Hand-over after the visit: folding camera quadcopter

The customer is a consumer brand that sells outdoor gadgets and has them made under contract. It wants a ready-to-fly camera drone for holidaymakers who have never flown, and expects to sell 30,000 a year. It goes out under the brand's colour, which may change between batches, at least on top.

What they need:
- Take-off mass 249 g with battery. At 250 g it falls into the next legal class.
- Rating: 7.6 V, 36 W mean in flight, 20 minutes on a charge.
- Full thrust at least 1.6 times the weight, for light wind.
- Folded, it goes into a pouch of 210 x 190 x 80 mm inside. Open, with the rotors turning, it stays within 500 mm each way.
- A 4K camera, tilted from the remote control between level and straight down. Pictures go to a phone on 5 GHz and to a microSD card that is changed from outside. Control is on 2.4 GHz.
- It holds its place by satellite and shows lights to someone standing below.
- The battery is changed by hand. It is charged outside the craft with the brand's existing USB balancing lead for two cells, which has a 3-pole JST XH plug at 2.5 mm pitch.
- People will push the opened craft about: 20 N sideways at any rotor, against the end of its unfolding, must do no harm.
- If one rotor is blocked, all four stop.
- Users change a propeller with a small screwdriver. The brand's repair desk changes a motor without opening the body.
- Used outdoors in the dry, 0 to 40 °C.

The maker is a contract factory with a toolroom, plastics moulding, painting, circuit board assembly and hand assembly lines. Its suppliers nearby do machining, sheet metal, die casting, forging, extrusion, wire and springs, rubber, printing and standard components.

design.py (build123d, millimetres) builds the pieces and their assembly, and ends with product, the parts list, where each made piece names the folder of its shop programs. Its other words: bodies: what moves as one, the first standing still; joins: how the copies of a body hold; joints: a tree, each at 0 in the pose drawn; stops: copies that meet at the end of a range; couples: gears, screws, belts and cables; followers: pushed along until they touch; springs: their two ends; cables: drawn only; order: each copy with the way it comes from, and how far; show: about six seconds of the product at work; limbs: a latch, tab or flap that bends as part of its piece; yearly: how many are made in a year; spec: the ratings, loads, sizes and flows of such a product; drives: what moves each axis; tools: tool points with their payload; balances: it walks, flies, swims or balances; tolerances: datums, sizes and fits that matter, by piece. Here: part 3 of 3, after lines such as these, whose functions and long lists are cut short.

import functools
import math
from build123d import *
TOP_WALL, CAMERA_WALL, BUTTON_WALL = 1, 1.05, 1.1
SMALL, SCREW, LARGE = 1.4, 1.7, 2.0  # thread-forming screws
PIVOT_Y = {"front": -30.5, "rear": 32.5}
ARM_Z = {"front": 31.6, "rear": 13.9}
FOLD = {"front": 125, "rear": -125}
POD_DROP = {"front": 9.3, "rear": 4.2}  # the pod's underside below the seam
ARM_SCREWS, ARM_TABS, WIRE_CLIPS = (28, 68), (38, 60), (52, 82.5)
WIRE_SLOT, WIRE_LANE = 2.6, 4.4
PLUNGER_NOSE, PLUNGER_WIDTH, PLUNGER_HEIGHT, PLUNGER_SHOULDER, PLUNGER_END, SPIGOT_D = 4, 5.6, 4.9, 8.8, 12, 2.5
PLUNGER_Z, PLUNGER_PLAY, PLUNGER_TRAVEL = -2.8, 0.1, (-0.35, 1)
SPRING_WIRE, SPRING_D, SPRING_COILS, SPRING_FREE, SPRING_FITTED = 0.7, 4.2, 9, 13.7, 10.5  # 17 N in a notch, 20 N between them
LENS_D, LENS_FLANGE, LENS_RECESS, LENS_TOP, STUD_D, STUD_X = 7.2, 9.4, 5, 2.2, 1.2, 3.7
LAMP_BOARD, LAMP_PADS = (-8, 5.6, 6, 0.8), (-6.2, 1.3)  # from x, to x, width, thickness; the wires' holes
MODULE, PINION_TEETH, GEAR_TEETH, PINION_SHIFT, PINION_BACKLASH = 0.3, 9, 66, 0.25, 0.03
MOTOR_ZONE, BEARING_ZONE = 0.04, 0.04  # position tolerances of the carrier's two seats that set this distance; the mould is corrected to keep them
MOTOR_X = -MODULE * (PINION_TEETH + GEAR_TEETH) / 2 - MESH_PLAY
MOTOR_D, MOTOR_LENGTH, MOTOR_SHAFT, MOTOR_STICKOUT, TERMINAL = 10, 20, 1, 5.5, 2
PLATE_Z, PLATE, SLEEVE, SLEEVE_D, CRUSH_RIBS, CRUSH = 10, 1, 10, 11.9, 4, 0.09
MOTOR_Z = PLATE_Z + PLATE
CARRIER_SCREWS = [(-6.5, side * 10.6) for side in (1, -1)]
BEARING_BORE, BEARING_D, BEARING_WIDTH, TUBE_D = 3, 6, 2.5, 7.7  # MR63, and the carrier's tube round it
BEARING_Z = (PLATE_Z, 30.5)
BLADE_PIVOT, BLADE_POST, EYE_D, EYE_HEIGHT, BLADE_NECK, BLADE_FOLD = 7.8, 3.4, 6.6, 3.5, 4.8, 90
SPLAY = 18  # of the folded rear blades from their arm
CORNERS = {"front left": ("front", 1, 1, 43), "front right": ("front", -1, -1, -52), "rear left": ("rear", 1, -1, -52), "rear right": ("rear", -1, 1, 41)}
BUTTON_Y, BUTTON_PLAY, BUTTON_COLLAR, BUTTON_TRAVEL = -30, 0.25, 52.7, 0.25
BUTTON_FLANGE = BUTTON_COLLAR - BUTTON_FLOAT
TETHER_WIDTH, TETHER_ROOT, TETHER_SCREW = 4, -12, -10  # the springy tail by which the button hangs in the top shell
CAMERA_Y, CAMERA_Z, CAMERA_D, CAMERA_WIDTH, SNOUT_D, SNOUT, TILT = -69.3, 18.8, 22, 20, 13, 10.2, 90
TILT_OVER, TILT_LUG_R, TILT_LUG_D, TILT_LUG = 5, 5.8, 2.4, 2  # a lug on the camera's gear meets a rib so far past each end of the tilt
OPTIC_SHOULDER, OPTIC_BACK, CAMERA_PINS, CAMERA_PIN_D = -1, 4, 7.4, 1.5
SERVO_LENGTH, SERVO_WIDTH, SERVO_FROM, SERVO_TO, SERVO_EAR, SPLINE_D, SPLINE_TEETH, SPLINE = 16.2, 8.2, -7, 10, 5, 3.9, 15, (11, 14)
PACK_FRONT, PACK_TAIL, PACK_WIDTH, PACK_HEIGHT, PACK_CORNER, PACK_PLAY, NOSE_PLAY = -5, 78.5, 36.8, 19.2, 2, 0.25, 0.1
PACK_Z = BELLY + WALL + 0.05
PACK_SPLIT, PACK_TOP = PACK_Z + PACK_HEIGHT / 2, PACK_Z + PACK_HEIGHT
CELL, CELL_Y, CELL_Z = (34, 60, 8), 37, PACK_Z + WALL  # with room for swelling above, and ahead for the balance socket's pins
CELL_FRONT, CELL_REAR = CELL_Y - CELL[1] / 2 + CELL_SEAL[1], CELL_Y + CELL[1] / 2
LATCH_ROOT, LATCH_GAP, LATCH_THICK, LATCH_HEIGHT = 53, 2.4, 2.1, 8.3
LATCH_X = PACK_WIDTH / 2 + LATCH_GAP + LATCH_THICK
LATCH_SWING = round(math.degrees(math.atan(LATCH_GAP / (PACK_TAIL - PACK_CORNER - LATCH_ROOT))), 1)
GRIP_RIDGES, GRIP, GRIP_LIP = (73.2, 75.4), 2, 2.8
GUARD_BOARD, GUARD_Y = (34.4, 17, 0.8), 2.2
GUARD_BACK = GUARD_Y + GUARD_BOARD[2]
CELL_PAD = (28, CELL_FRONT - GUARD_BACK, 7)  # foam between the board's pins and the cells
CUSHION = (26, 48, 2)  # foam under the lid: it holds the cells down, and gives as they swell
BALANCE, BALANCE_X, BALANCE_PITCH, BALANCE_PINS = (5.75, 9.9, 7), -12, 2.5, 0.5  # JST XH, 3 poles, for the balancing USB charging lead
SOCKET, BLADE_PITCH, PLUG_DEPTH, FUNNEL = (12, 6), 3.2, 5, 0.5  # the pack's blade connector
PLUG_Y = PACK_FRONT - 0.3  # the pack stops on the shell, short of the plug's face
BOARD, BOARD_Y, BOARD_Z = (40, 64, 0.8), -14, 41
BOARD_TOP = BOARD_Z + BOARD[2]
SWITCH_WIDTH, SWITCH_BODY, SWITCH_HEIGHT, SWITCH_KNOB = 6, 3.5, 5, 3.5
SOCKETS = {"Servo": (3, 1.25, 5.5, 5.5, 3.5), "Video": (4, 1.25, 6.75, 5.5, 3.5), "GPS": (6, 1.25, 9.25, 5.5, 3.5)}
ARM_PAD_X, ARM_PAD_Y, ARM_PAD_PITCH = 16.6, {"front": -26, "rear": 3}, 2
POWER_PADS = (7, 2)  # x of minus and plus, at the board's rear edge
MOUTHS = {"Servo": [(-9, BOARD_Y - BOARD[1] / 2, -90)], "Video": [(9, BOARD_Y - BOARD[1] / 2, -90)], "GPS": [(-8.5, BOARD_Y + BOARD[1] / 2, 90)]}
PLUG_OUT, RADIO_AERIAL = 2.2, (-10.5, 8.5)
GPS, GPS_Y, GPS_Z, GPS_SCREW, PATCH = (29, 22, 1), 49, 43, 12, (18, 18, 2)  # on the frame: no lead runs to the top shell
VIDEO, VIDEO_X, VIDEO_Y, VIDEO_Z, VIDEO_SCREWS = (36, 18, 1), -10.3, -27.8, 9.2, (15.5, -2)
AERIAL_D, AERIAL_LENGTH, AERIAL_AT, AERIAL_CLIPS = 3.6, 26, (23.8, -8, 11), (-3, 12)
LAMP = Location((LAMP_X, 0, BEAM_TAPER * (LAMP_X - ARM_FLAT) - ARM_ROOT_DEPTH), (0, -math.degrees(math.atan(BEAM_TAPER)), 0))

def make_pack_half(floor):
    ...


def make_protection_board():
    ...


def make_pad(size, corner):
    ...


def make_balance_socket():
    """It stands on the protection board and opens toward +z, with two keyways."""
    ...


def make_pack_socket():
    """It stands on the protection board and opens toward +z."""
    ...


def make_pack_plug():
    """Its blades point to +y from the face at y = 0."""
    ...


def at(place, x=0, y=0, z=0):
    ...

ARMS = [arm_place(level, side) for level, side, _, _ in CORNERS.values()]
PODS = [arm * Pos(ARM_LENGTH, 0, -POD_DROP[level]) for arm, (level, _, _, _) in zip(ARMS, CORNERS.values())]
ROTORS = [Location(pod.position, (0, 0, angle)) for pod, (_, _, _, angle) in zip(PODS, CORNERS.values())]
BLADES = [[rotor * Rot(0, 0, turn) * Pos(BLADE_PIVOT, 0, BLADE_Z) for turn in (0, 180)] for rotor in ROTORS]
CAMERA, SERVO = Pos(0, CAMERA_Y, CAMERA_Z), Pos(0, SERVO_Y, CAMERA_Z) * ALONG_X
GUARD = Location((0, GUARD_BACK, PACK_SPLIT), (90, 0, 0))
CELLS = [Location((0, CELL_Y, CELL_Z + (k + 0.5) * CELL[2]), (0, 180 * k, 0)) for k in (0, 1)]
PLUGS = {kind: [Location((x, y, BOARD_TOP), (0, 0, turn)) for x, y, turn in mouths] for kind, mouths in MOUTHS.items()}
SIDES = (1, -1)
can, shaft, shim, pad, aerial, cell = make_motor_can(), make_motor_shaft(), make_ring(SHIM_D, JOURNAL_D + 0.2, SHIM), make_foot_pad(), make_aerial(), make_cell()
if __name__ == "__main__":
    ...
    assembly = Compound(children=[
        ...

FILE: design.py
        Pos(0, PLUG_Y, PACK_SPLIT) * make_pack_plug(),  # Battery plug-1
        Location() * make_pack_half(PACK_Z),  # Battery tray-1
        Location() * make_pack_half(PACK_TOP),  # Battery lid-1
        *[place * cell for place in CELLS],  # Cell
        Pos(0, (GUARD_BACK + CELL_FRONT) / 2, CELL_Z + CELL[2] - CELL_PAD[2] / 2) * make_pad(CELL_PAD, 0.5),  # Cell pad-1
        Pos(0, (CELL_FRONT + CELL_REAR) / 2, CELL_Z + 2 * CELL[2]) * make_pad(CUSHION, 2),  # Cell cushion-1
        GUARD * make_protection_board(),  # Protection board-1
        GUARD * Pos(0, 0, GUARD_BOARD[2]) * make_pack_socket(),  # Battery socket-1
        GUARD * Pos(BALANCE_X, 0, GUARD_BOARD[2]) * make_balance_socket(),  # Balance socket-1
    ])


# ---- The product
UP, DOWN = [0, 0, 1], [0, 0, -1]
BODY_GREY, ARM_GREY, HUB_GREY, BLADE_GREY = "#5c5673 plastic", "#4c4662 plastic", "#2f2b3f plastic", "#68617f plastic"
CANOPY_GREY = "#8a83a6 paint"
GEAR_RATIO = GEAR_TEETH / PINION_TEETH
LATCHES, LATCH_SPAN = ("left latch", "right latch"), (PACK_WIDTH / 2 + LATCH_GAP / 4, LATCH_X + GRIP_LIP + 1)
BUTTON_SWING = round(math.degrees(BUTTON_TRAVEL / (TETHER_ROOT - BUTTON_Y)), 1)
MOTOR = "coreless brushed motor 10 x 20, knurled shaft 1, 7.6 V 2 A, 40000 rpm at 2.5 mN m"
SERVO_UNIT = "hobby servo sub-micro 2 g, 5 V 0.25 A, 0.03 N m"
CAMERA_UNIT = "4K camera module with M7 lens and flat flex, 3.3 V 0.3 W"
GPS_UNIT = "GPS and compass module with 18 mm patch, 3.3 V 0.15 W"
SWITCH = "tactile switch 6 x 6 x 5, surface mount, 1.6 N"
BEARING = "ball bearing MR63ZZ, 3 x 6 x 2.5, shielded"
PLUG_TYPES = {"Servo": ("PicoBlade 3-pole, 1 A", 0.06), "Video": ("PicoBlade 4-pole, 1 A", 0.08), "GPS": ("PicoBlade 6-pole, 1 A", 0.1)}


def made(name, material, finish, **more):
    return {name: {"folder": name.lower().replace(" ", "_"), "material": material, "finish": finish, **more}}


def bought(name, what, material, finish, grams):
    return {name: {"bought": what, "material": material, "finish": finish, "grams": grams}}


pieces = {name: entry for one in [
    made("Bottom shell", "ABS", BODY_GREY), made("Frame", "ABS", BODY_GREY), made("Top shell", "ABS", CANOPY_GREY), made("Power button", "ABS", CANOPY_GREY),
    *(made(name, "ABS", ARM_GREY) for name in ("Front arm upper", "Rear arm upper")), *(made(name, "PP", ARM_GREY) for name in ("Arm lower", "Front gear cover", "Rear gear cover")),
    made("Detent plunger", "acetal (POM)", "white plastic"), made("Detent spring", "stainless steel 304", "stainless steel"),
    made("Lamp lens", "PC", "clear"), made("Lamp board", "FR4", "white plastic"),
    made("Motor carrier", "PP-GF30", "black plastic"), made("Pinion", "brass C360", "brass"), made("Main gear", "acetal (POM)", "white plastic"),
    made("Rotor shaft", "aluminium 7075-T6", "aluminium"),
    made("Hub lower", "ABS", HUB_GREY), made("Hub upper", "ABS", HUB_GREY), made("Blade A", "PP", BLADE_GREY), made("Blade B", "PP", BLADE_GREY),
    made("Camera left half", "ABS", HUB_GREY), made("Camera right half", "ABS", HUB_GREY),
    made("Camera gear", "acetal (POM)", "white plastic"), made("Servo gear", "PA6", "white plastic"),
    made("Battery tray", "PP V0", BODY_GREY), made("Battery lid", "PP V0", BODY_GREY),
    made("Flight board", "FR4", "blue plastic"), made("Protection board", "FR4", "green plastic"),
    *({name: {"bought": f"TAPPING {d:g}x{length}", "finish": "blackened steel"}} for name, d, length in (
        ("Shell screw", SCREW, 6), ("Hinge screw", LARGE, 6), ("Servo screw", SMALL, 5), ("Blade screw", SMALL, 5),
        *((f"{place} screw", SMALL, 4) for place in ("Arm", "Cover", "Carrier", "Video", "Board", "GPS", "Camera", "Button")))),
    {"Cross screw": {"bought": "TAPPING 1.4x7", "finish": "zinc steel"}, "Foot pad": {"bought": "FOOT 6x1.5"}},
    bought("Bearing outer ring", BEARING, "bearing steel 100Cr6", "steel", 0.2), bought("Bearing inner ring", BEARING, "bearing steel 100Cr6", "steel", 0.08),
    bought("Hinge shim", "acetal shim washer 6.8 x 9.4 x 0.3", "acetal (POM)", "black plastic", 0.015),
    bought("Camera damper", "foam washer 4 x 8 x 1, faced with PET", "foam", "black foam", 0.01),
    bought("Servo pad", "self-adhesive foam pad, 2 thick", "foam", "black foam", 0.03), bought("Cell pad", "self-adhesive EVA foam block", "foam", "black foam", 0.12),
    bought("Cell cushion", "self-adhesive foam pad, 2 thick, for pouch cells", "foam", "black foam", 0.1),
    bought("Motor can", MOTOR, "steel, nickel plated", "nickel", 7.3), bought("Motor shaft", MOTOR, "stainless steel", "steel", 0.2),
    bought("Servo case", SERVO_UNIT, "PA6", "black plastic", 2), bought("Servo output", SERVO_UNIT, "acetal (POM)", "white plastic", 0.1),
    bought("Lens unit", CAMERA_UNIT, "PC", "black plastic", 1.2), bought("Lens glass", CAMERA_UNIT, "glass", "#4a4470 plastic", 0.1),
    bought("Video board", "5 GHz WiFi video module with card socket, 5 V 1.5 W", "FR4", "black plastic", 3),
    bought("Aerial", "5 GHz sleeve dipole on a coaxial lead", "brass in heat-shrink sleeve", "black rubber", 0.5),
    bought("GPS board", GPS_UNIT, "FR4", "blue plastic", 2.2), bought("GPS patch", GPS_UNIT, "ceramic", "#c9b79c plastic", 2.6),
    bought("Switch body", SWITCH, "PA6", "black plastic", 0.25), bought("Switch knob", SWITCH, "acetal (POM)", "grey plastic", 0.03),
    bought("Barometer foam", "self-adhesive open-cell foam cap 6 x 6 x 4", "foam", "black foam", 0.01),
    *(bought(f"{kind} {part}", f"{what}, {style}", "PA6", "white plastic", grams)
      for kind, (what, grams) in PLUG_TYPES.items() for part, style in (("socket", "side-entry board socket"), ("plug", "cable plug"))),
    bought("Battery plug", "blade battery connector, 3-pole plug, 10 A", "PA6 with plated brass blades", "black plastic", 0.8),
    bought("Battery socket", "blade battery connector, 3-pole board socket, 10 A", "PA6 with phosphor bronze contacts", "black plastic", 0.7),
    bought("Balance socket", "JST XH 3-pole, 3 A, top-entry board socket", "PA6", "white plastic", 0.3),
    bought("Cell", "lithium polymer pouch cell 803460, 3.8 V, 1600 mAh, 15 C", "foil pouch, lithium polymer", "silver foil", 28),
] for name, entry in one.items()}

bodies = {"body": ["Bottom shell-1"],
          "camera": ["Camera left half-1", "Camera right half-1", "Lens unit-1", "Lens glass-1", "Camera damper-1", "Camera damper-2", "Camera gear-1", "Camera screw-1"],
          "servo horn": ["Servo output-1", "Servo gear-1", "Servo screw-1"],
          "battery": ["Battery tray-1", "Battery lid-1", "Cell-1", "Cell-2", "Cell pad-1", "Cell cushion-1", "Protection board-1", "Battery socket-1", "Balance socket-1"],
          "button": ["Power button-1"], "knob": ["Switch knob-1"]}
joins = [*([f"Foot pad-{k}", "Bottom shell-1", "glue"] for k in range(1, 5)), *([f"Aerial-{k}", "Bottom shell-1", "glue"] for k in (1, 2)),
         ["Camera left half-1", "Camera right half-1", "glue"], ["Lens glass-1", "Lens unit-1", "glue"], ["Servo pad-1", "Servo case-1", "glue"],
         ["Battery tray-1", "Battery lid-1", "weld"],  # ultrasonic; the rim is drawn as welded, without its shear joint
         ["Cell-2", "Cell-1", "glue"], ["Cell pad-1", "Cell-1", "glue"], ["Cell cushion-1", "Cell-2", "glue"],
         *([copy, "Protection board-1", "solder"] for copy in ("Cell-1", "Cell-2", "Battery socket-1", "Balance socket-1")),
         ["Switch body-1", "Flight board-1", "solder"], ["Barometer foam-1", "Flight board-1", "glue"]]
SOCKET_COPIES = [f"{kind} socket-{k + 1}" for kind, mouths in MOUTHS.items() for k in range(len(mouths))]
joins += [[socket, "Flight board-1", "solder"] for socket in SOCKET_COPIES]
joins += [[socket.replace("socket", "plug"), socket, "press"] for socket in SOCKET_COPIES]  # the contacts' friction holds a plug, and a hand draws it
joints = [{"name": "camera tilt", "type": "hinge", "on": "body", "moves": "camera", "at": at(CAMERA), "axis": [1, 0, 0], "range": [-TILT_OVER, TILT + TILT_OVER]},
          {"name": "servo", "type": "hinge", "on": "body", "moves": "servo horn", "at": at(SERVO), "axis": [1, 0, 0]},
          {"name": "battery", "type": "slide", "on": "body", "moves": "battery", "at": [0, CELL_Y, PACK_SPLIT], "axis": [0, 1, 0], "range": [0, PACK_TAIL - PACK_FRONT + 4],
           "comes_out": True, "after": dict.fromkeys(LATCHES, LATCH_SWING)},
          {"name": "power", "type": "hinge", "on": "body", "moves": "button", "at": [0, TETHER_ROOT, BUTTON_FLANGE - BUTTON_WALL / 2], "axis": [1, 0, 0], "range": [0, BUTTON_SWING], "flexes": "Power button-1"},
          {"name": "switch", "type": "slide", "on": "body", "moves": "knob", "at": [0, BUTTON_Y, BOARD_TOP + SWITCH_BODY], "axis": DOWN, "range": [0, BUTTON_TRAVEL]}]
limbs = [{"name": name, "of": "Battery tray-1", "at": [s * (LATCH_X - LATCH_THICK / 2), LATCH_ROOT, PACK_SPLIT], "axis": [0, 0, s], "range": [0, LATCH_SWING],
          "box": [[min(s * x for x in LATCH_SPAN), LATCH_ROOT, PACK_Z], [max(s * x for x in LATCH_SPAN), PACK_TAIL + 1, PACK_SPLIT + 1]]} for name, s in zip(LATCHES, SIDES)]

stops = [{"joint": "battery", "at": 0, "between": ["Battery tray-1", "Bottom shell-1"]}, {"joint": "switch", "at": BUTTON_TRAVEL, "between": ["Switch knob-1", "Switch body-1"]},
         *({"joint": "camera tilt", "at": end, "between": ["Camera gear-1", "Bottom shell-1"]} for end in (-TILT_OVER, TILT + TILT_OVER))]
followers = [{"joint": "switch", "between": ["Switch knob-1", "Power button-1"], "toward": -1}]
couples = [{"follows": "servo", "drive": "camera tilt", "ratio": -1, "between": ["Servo gear-1", "Camera gear-1"]}]
drives = [{"joint": "camera tilt", "by": ["Servo case-1", "Servo output-1"], "rated": 0.01, "peak": 0.027, "speed": 60}]
springs, arm_groups, propeller_groups, stowed, folded = [], [], [], {}, {}

for k, (corner, (level, side, hand, angle)) in enumerate(CORNERS.items(), 1):
    arm, pod, rotor = ARMS[k - 1], PODS[k - 1], ROTORS[k - 1]
    one = lambda *names: [f"{name}-{k}" for name in names]
    some = lambda name, count: [f"{name}-{count * (k - 1) + i + 1}" for i in range(count)]
    upper, cover = (f"{level.title()} {name}-{1 if side > 0 else 2}" for name in ("arm upper", "gear cover"))
    lower, plunger, spring = one("Arm lower", "Detent plunger", "Detent spring")
    blades = [f"Blade {'B' if hand > 0 else 'A'}-{(1 if level == 'front' else 3) + i}" for i in (0, 1)]
    outers, inners = some("Bearing outer ring", 2), some("Bearing inner ring", 2)
    bodies[f"{corner} arm"] = [upper, lower, cover, spring, *one("Lamp lens", "Lamp board", "Motor carrier", "Motor can"), *some("Arm screw", 2), *some("Cover screw", 2), *some("Carrier screw", 2), *outers]
    bodies[f"{corner} plunger"] = [plunger]
    bodies[f"{corner} armature"] = one("Motor shaft", "Pinion")
    bodies[f"{corner} hub"] = [*one("Rotor shaft", "Main gear", "Hub lower", "Hub upper", "Cross screw"), *some("Blade screw", 2), *inners]
    joins += [[*one("Lamp lens"), lower, "press"], [*one("Lamp board", "Lamp lens"), "glue"], [*one("Motor can", "Motor carrier"), "press"], [*one("Pinion", "Motor shaft"), "press"],
              [*one("Main gear", "Rotor shaft"), "press"], *([ring, *one("Motor carrier"), "press"] for ring in outers)]
    joins += [[ring, *one("Rotor shaft"), "press"] for ring in inners]  # a push fit without interference; the balls keep the rings in place

    # For folding, the hub is set across the arm and both blades are laid along it: inward at the front, outward at the rear, where they must pass the front pod.
    fold = side * FOLD[level]
    back = arm.orientation.Z + (180 if level == "front" else 0)
    stowed[corner] = {f"{corner} rotor": round((back - 90 - angle + 180) % 360 - 180), f"{corner} blade 1": BLADE_FOLD, f"{corner} blade 2": -BLADE_FOLD}
    folded[f"{corner} fold"] = fold
    ahead = corner.replace("rear", "front")
    first = {**stowed[ahead], f"{ahead} fold": folded[f"{ahead} fold"]} if level == "rear" else {}
    joints += [{"name": f"{corner} fold", "type": "hinge", "on": "body", "moves": f"{corner} arm", "at": at(arm), "axis": UP, "range": sorted((0, fold)),
                "after": {**first, **stowed[corner]},
                "holds_by": [plunger, "Bottom shell-1"]},
               {"name": f"{corner} detent", "type": "slide", "on": f"{corner} arm", "moves": f"{corner} plunger", "at": at(arm, PLUNGER_END, 0, PLUNGER_Z),
                "axis": at(Rot(arm.orientation), x=1), "range": list(PLUNGER_TRAVEL)},
               {"name": f"{corner} rotor", "type": "hinge", "on": f"{corner} arm", "moves": f"{corner} hub", "at": at(pod, z=BEARING_Z[1]), "axis": UP},
               {"name": f"{corner} motor", "type": "hinge", "on": f"{corner} arm", "moves": f"{corner} armature", "at": at(pod, MOTOR_X, 0, MOTOR_Z), "axis": UP}]
    stops += [{"joint": f"{corner} fold", "at": end, "between": [lower, "Bottom shell-1"]} for end in (0, fold)]
    stops += [{"joint": f"{corner} detent", "at": end, "between": [plunger, lower]} for end in PLUNGER_TRAVEL]
    for i, blade in enumerate(blades, 1):
        bodies[f"{corner} blade {i}"] = [blade]
        joints += [{"name": f"{corner} blade {i}", "type": "hinge", "on": f"{corner} hub", "moves": f"{corner} blade {i}", "at": at(BLADES[k - 1][i - 1]), "axis": UP,
                    "range": [-BLADE_FOLD, BLADE_FOLD], "holds_by": "load"}]  # flung out by the rotor
        stops += [{"joint": f"{corner} blade {i}", "at": end, "between": [blade, *one("Hub lower")]} for end in (-BLADE_FOLD, BLADE_FOLD)]
    couples += [{"follows": f"{corner} motor", "drive": f"{corner} rotor", "ratio": -GEAR_RATIO, "between": one("Pinion", "Main gear")}]
    drives += [{"joint": f"{corner} rotor", "by": one("Motor can", "Motor shaft"), "rated": 0.011, "peak": 0.016, "speed": 32700}]
    followers += [{"joint": f"{corner} detent", "between": [plunger, "Bottom shell-1"], "toward": -1}]
    springs += [{"copy": spring, "from": [f"{corner} plunger", at(arm, PLUNGER_END, 0, PLUNGER_Z)], "to": [f"{corner} arm", at(arm, PLUNGER_END + SPRING_FITTED, 0, PLUNGER_Z)]}]

    put = lambda copies, way, travel: {"put": copies, "from": way, "travel": travel}
    arm_groups += [
        {"group": f"{corner} motor", "steps": [{"put": one("Motor can", "Motor shaft")}, put(one("Pinion"), DOWN, 8)]},
        {"group": f"{corner} spindle", "steps": [{"put": one("Main gear")}, put(one("Rotor shaft"), UP, 10)]},
        # A sleeve through the empty upper seat backs the lower inner ring as the shaft goes in; the upper bearing follows, with the shaft's end on the anvil.
        {"group": f"{corner} drive", "steps": [{"put": one("Motor carrier")}, put([outers[0], inners[0]], DOWN, 8), put([f"@{corner} motor"], UP, 30),
                                               put([f"@{corner} spindle"], DOWN, 45), put([outers[1], inners[1]], UP, 20)]},
        {"group": f"{corner} detent", "steps": [{"put": [plunger]}, put([spring], at(Rot(arm.orientation), x=1), 12)]},
        {"group": f"{corner} underside", "steps": [{"put": [lower]}, put(one("Lamp lens"), UP, 15), put(one("Lamp board"), UP, 15), put([f"@{corner} detent"], UP, 10)]},
        {"group": f"{corner} arm", "steps": [{"put": [upper]}, put([f"@{corner} drive"], DOWN, 50), put(some("Carrier screw", 2), DOWN, 20),
                                             put([f"@{corner} underside"], DOWN, 15), put(some("Arm screw", 2), DOWN, 18),
                                             put([cover], DOWN, 15), put(some("Cover screw", 2), DOWN, 18)]}]
    propeller_groups += [
        {"group": f"{corner} propeller", "steps": [{"put": one("Hub upper")}, put(blades, DOWN, 10), put(one("Hub lower"), DOWN, 12), put(some("Blade screw", 2), DOWN, 15)]},
        put([f"@{corner} propeller"], UP, 20), put(one("Cross screw"), at(Rot(rotor.orientation), y=-1), 12)]


def copies(name, count):
    return [f"{name}-{k + 1}" for k in range(count)]


order = [
    *arm_groups,
    {"group": "camera", "steps": [{"put": ["Camera left half-1"]}, put(["Lens unit-1", "Lens glass-1"], [-1, 0, 0], 12), put(["Camera right half-1"], [-1, 0, 0], 12),
                                  *(put([damper], [s, 0, 0], 8) for damper, s in zip(copies("Camera damper", 2), SIDES)), put(["Camera gear-1"], [1, 0, 0], 8), put(["Camera screw-1"], [1, 0, 0], 8)]},
    {"group": "servo", "steps": [{"put": ["Servo case-1", "Servo output-1"]}, put(["Servo gear-1"], [1, 0, 0], 8), put(["Servo screw-1"], [1, 0, 0], 10), put(["Servo pad-1"], UP, 10)]},
    {"group": "flight board", "steps": [{"put": ["Flight board-1"]}, put(SOCKET_COPIES, UP, 10), put(["Switch body-1", "Switch knob-1"], UP, 10), put(["Barometer foam-1"], UP, 10)]},
    {"group": "top", "steps": [{"put": ["Top shell-1"]}, put(["Power button-1"], DOWN, 20), put(["Button screw-1"], DOWN, 20)]},
    {"group": "protection", "steps": [{"put": ["Protection board-1"]}, put(["Battery socket-1", "Balance socket-1"], [0, -1, 0], 8)]},
    {"group": "cells", "steps": [{"put": ["Cell-1"]}, put(["Cell-2"], UP, 15), put(["Cell pad-1"], [0, -1, 0], 10), put(["@protection"], [0, -1, 0], 10), put(["Cell cushion-1"], UP, 10)]},
    {"group": "battery", "steps": [{"put": ["Battery tray-1"]}, put(["@cells"], UP, 20), put(["Battery lid-1"], UP, 15)]},
    {"put": ["Bottom shell-1"]}, put(copies("Foot pad", 4), DOWN, 5),
    {"group": "tilt", "steps": [{"put": ["@camera"]}, put(["@servo"], [0, 1, 0], 10)]},
    put(["Video board-1"], UP, 35), put(copies("Video screw", 2), UP, 35), put(copies("Aerial", 2), UP, 35), put(["Battery plug-1"], UP, 35), put(["@tilt"], UP, 35),
    # Each arm stands upright on its post, whose end centres the shim. The leads lie in the belly as the frame goes on, are then drawn up through the deck's windows, and are soldered to the flight board once it is screwed down.
    *(put([f"@{corner} arm"], UP, 40) for corner in reversed(CORNERS)), put(copies("Hinge shim", 4), UP, 10),
    put(["Frame-1"], UP, 50), put(copies("Hinge screw", 4), DOWN, 35),
    put(["@flight board"], UP, 20), put(copies("Board screw", 4), UP, 15), put(["GPS board-1", "GPS patch-1"], UP, 20), put(copies("GPS screw", 2), UP, 15),
    *({"put": [f"{kind} plug-1"], "path": [at(Rot(0, 0, mouths[0][2]), x=SOCKETS[kind][3] - 2.3), [0, 0, 15]]} for kind, mouths in MOUTHS.items()),
    put(["@top"], UP, 25), put(copies("Shell screw", 4), DOWN, 50),
    *propeller_groups,
    put(["@battery"], [0, 1, 0], 90)]


def loom(route, spots):
    """Parallel wires along a route of (body, point), each at its spot (sideways, upward) in the bundle."""
    points = [Vector(*p) for _, p in route]
    wires, side = [[] for _ in spots], None
    for k, (body, _) in enumerate(route):
        way = (points[min(k + 1, len(points) - 1)] - points[max(k - 1, 0)]).normalized()
        side = Vector(0, 0, 1).cross(way).normalized() if side is None else (side - way * side.dot(way)).normalized()
        for wire, (u, v) in zip(wires, spots):
            wire.append((body, points[k] + side * u + way.cross(side) * v))
    return wires


def wire(d, colour, route, start=None, end=None):
    """A cable through (body, point); start and end are the ways in which it leaves and reaches its terminals."""
    points = [Vector(*p) for _, p in route]
    legs = [(b - a).normalized() for a, b in zip(points, points[1:])]
    ways = [Vector(*start) if start else legs[0], *(a + b for a, b in zip(legs, legs[1:])), Vector(*end) if end else legs[-1]]
    return {"d": d, "finish": f"{colour} plastic", "through": [[body, list(p), list(w.normalized())] for (body, _), p, w in zip(route, points, ways)]}


def on(body, *points):
    return [(body, p) for p in points]


def pole(kind, k, number):
    """Where a wire leaves that pole of a plug, and its way."""
    poles, pitch, _, _, height = SOCKETS[kind]
    place = PLUGS[kind][k]
    return ("body", at(place, PLUG_OUT - 0.5, (number - (poles - 1) / 2) * pitch, height / 2)), at(Rot(place.orientation), x=1)


# Rails and loads
#   7.6 V, 9 A peak: the cells' tabs -> 15 A fuse and protection board, its transistors doubled -> blade connector -> two 1.6 mm leads, soldered on -> flight board.
#     Four motors, 1.2 A each in hover: low-side CSD16327Q3 with flyback diode, gate pull-down and 50 milliohm shunt -> soldered 0.9 mm pair.
#     The processor reads each shunt and cuts the duty at 2 A; if a rotor stays on that limit at stall duty for 0.2 s, it is blocked, and all four stop.
#     A rotor takes 9 mN m at 3750 rpm in hover; at 2 A it takes 16 mN m and lifts 1.1 N, so that thrust is 1.8 times weight.
#   5 V, 2 A: AP63205 converter, enabled by the power button and then held by the processor; a capacitor holds it for a second through a reset.
#     Four lamps, 15 mA each: soldered 0.7 mm pair. Tilt servo, 0.25 A, with its own potentiometer: servo plug. Video board, 0.4 A: video plug; camera by its flex.
#   3.3 V, 0.6 A: AP2112K regulator. Processor, inertial sensor, barometer and radio on the board; GPS and compass, 50 mA: GPS plug.
#   Stop: the stop command pulls all gates down. The power button, held for 2 s, resets the processor through a transistor, whatever its program does,
#     and so all gates fall. Drawing the battery cuts everything. No brakes, encoders or fans.
#   Charging, outside the craft: the balancing USB lead plugs into the pack's XH socket, which carries both ends and the fused mid tap.
cables = []
for k, (corner, (level, side, hand, _)) in enumerate(CORNERS.items()):
    arm, pod, name, y, z = ARMS[k], PODS[k], f"{corner} arm", PIVOT_Y[level], ARM_Z[level]
    lane, pad_y = math.copysign(1, side * FOLD[level]), ARM_PAD_Y[level]
    inboard = [(24.8, pad_y - 2, 39.5), (26.6, y - 2.5, z + 3)] if level == "front" else [(24.8, pad_y + 1, 39.5), (24.5, 11, 30), (23.5, 24, 20), (26, y + 2.5, z + 1.8)]
    route = on("body", *((side * x, v, w) for x, v, w in inboard), (side * 31.5, y - math.copysign(4.3, FOLD[level]), z + 1.3))
    # The wires pass the post on the side to which the arm folds, so that folding slackens them.
    route += on(name, *(at(arm, x, lane * v, w) for x, v, w in ((-7, -0.5, 1.3), (-4.3, 3.3, 1.4), (0, 5.2, 1.5), (10, WIRE_LANE, 2), (32, WIRE_LANE, 2))))
    strands = loom(route, [(-0.5, 0.5), (0.5, 0.5), (-0.5, -0.5), (0.5, -0.5)])
    strands.sort(key=lambda strand: (strand[-1][1].Z < z + 2, -(arm.inverse() * Pos(strand[-1][1])).position.Y))
    for number, (strand, colour) in enumerate(zip(strands, (("red", "blue") if hand > 0 else ("white", "black")) + ("yellow", "green"))):
        v, row = (1, -1)[number % 2], side * ARM_PAD_PITCH * (number - 1.5)
        terminal, way = ("body", (side * ARM_PAD_X, pad_y + row, BOARD_TOP)), UP
        arch = on("body", (side * (ARM_PAD_X + 3.8), pad_y + 0.9 * row, 53), (side * 24.4, pad_y + 0.6 * row, 48.5))  # spare length for the soldering
        if number < 2:
            tail = [at(arm, x, lane * WIRE_LANE + v * 0.4, 2.5) for x in WIRE_CLIPS]
            v, rise = v * hand, POD_DROP[level] + 2.5  # the leads change places for a rotor of the other hand
            tail += [at(pod, *p) for p in ((-20, lane * 3.6 + v * 0.6, rise + 1), (-18.8, lane * 2.4 + v * 0.7, rise + 5), (-19, v * 1.5, 28.5), (-15.8, v * TERMINAL, 32.8), (MOTOR_X, v * TERMINAL, MOTOR_Z + MOTOR_LENGTH + 0.5))]
        else:  # the lamp's pair ends in the beam, ahead of the first clip
            tail = [at(arm * LAMP, LAMP_PADS[0] + x, v * LAMP_PADS[1] + lane * off, LENS_TOP + LAMP_BOARD[3] + up) for x, off, up in ((-6, 1.2, 3.2), (-2, 0.1, 2.6), (0, 0, 0))]
        cables.append(wire(0.9 if number < 2 else 0.7, colour, [terminal, *arch, *strand, *on(name, *tail)], way))

for kind, colours, route, end in (
        ("Servo", ("brown", "red", "orange"), [(-10.5, -52, 40.5), (-12.5, -51, 33), (-13.5, -46, 24), (-11, -44, CAMERA_Z), (SERVO_FROM, -44, CAMERA_Z)], (1, 0, 0)),
        ("Video", ("black", "red", "yellow", "white"), [(10, -52.5, 40.5), (10, -50, 33), (9.5, -43, 28), (5, -33, 24), (VIDEO_X + 9, VIDEO_Y + 4, 19), (VIDEO_X + 9, VIDEO_Y + 5, VIDEO_Z + VIDEO[2] + 3)], DOWN),
        ("GPS", ("black", "red", "yellow", "white", "blue", "green"), [(-8.3, 23.5, 46), (-7.3, 28, 52), (-6, 32.5, 46), (-5.3, 34.8, GPS_Z - 0.6), (-5, GPS_Y - 10.5, GPS_Z - 1)], (0, 1, 0))):
    flat = [((n - (len(colours) - 1) / 2) * 0.9, 0) for n in range(len(colours))]
    strands = loom(on("body", at(PLUGS[kind][0], PLUG_OUT, 0, SOCKETS[kind][4] / 2), *route), flat)
    for number, (strand, colour) in enumerate(zip(strands, colours)):
        terminal, way = pole(kind, 0, number)
        cables.append(wire(0.7, colour, [terminal, *strand[1:]], way, end))

for number, (s, colour) in enumerate(((-1, "black"), (1, "red"))):
    x, y, blade = POWER_PADS[number], BOARD_Y + BOARD[1] / 2 + 1.7, s * BLADE_PITCH
    cables.append(wire(1.6, colour, on("body", (x, y - 3.2, BOARD_TOP + 0.9), (x, y + 7.5, 38), (x, y, 31.3), ((x + blade) / 2, 7, 31 - 1.3 * s), (blade, -10, 30), (blade, -19.5, 23), (blade, PLUG_Y - 7, PACK_SPLIT)), (0, 1, 0), (0, 1, 0)))
    x = VIDEO_X + s * 15.5
    cables.append(wire(0.8, "grey", on("body", (x, VIDEO_Y + 6.5, VIDEO_Z + VIDEO[2] + 1.5), ((x + 3 * s * AERIAL_AT[0]) / 4, -17, 12.8), (s * AERIAL_AT[0], *AERIAL_AT[1:])), end=(0, 1, 0)))
cables.append(wire(0.3, "orange", on("camera", at(CAMERA, y=OPTIC_BACK), at(CAMERA, y=CAMERA_D / 2))
                   + on("body", (0, -57.3, 24), (0, -57, 32), (0, -51, 35), (0, -44, 28), (0, -39.2, 22), (0, -39.2, 13.5), (0, VIDEO_Y - 8.8, VIDEO_Z + 1.6)), end=(0, 1, 0)))
cables.append(wire(0.8, "black", on("body", (*RADIO_AERIAL, BOARD_TOP), (RADIO_AERIAL[0] - 1, RADIO_AERIAL[1] + 4, 48.5), (-19, 22, 49), (-22, 33, 47)), UP))  # 2.4 GHz quarter-wave aerial; its end lies free under the top shell

SPIN = {f"{corner} rotor": hand for corner, (_, _, hand, _) in CORNERS.items()}
STOWED = {joint: value for pose in stowed.values() for joint, value in pose.items()}
show = [{"move": {"power": BUTTON_SWING}, "seconds": 0.2}, {"move": {"power": 0}, "seconds": 0.2},
        {"move": {**{joint: 720 * hand for joint, hand in SPIN.items()}, "camera tilt": TILT}, "seconds": 1.4, "steady": True},
        {"move": {**{joint: 1440 * hand for joint, hand in SPIN.items()}, "camera tilt": 0}, "seconds": 1.4, "steady": True},
        {"move": {joint: value + 1440 * SPIN.get(joint, 0) for joint, value in STOWED.items() if joint in SPIN}, "seconds": 0.5},
        {"move": {joint: value for joint, value in STOWED.items() if joint not in SPIN}, "seconds": 0.6},
        *({"move": {joint: value for joint, value in folded.items() if joint.startswith(level)}, "seconds": 1} for level in PIVOT_Y),
        {"move": {f"{corner} rotor": STOWED[f"{corner} rotor"] + 1440 * hand + side * (180 - SPLAY) for corner, (level, side, hand, _) in CORNERS.items() if level == "rear"}, "seconds": 0.6}]

product = {
    "name": "Folding GPS camera quadcopter",
    "yearly": 30000,
    "pieces": pieces, "bodies": bodies, "joins": joins, "joints": joints, "stops": stops, "couples": couples, "drives": drives, "followers": followers, "springs": springs,
    "limbs": limbs,
    "tools": [{"on": "Lens unit-1", "at": at(CAMERA, y=-SNOUT), "payload_kg": 0}],
    "balances": True,
    "tolerances": {"Motor carrier": {"datums": [[CARRIER_SCREWS[0][0], CARRIER_SCREWS[0][1] - SMALL, MOTOR_Z], [0, 0, BEARING_Z[0] + BEARING_WIDTH / 2]],
                                     "features": [{"at": [MOTOR_X, 0, MOTOR_Z + SLEEVE / 2], "d": MOTOR_D + 0.2, "position": MOTOR_ZONE},
                                                  {"at": [0, 0, BEARING_Z[0] + BEARING_WIDTH / 2], "position": BEARING_ZONE}]}},
    "cables": cables, "order": order, "show": show,
    "spec": {"grams": 249, "size": [None, None, 70], "volts": 7.6, "watts": 36, "run_hours": 0.33},
}
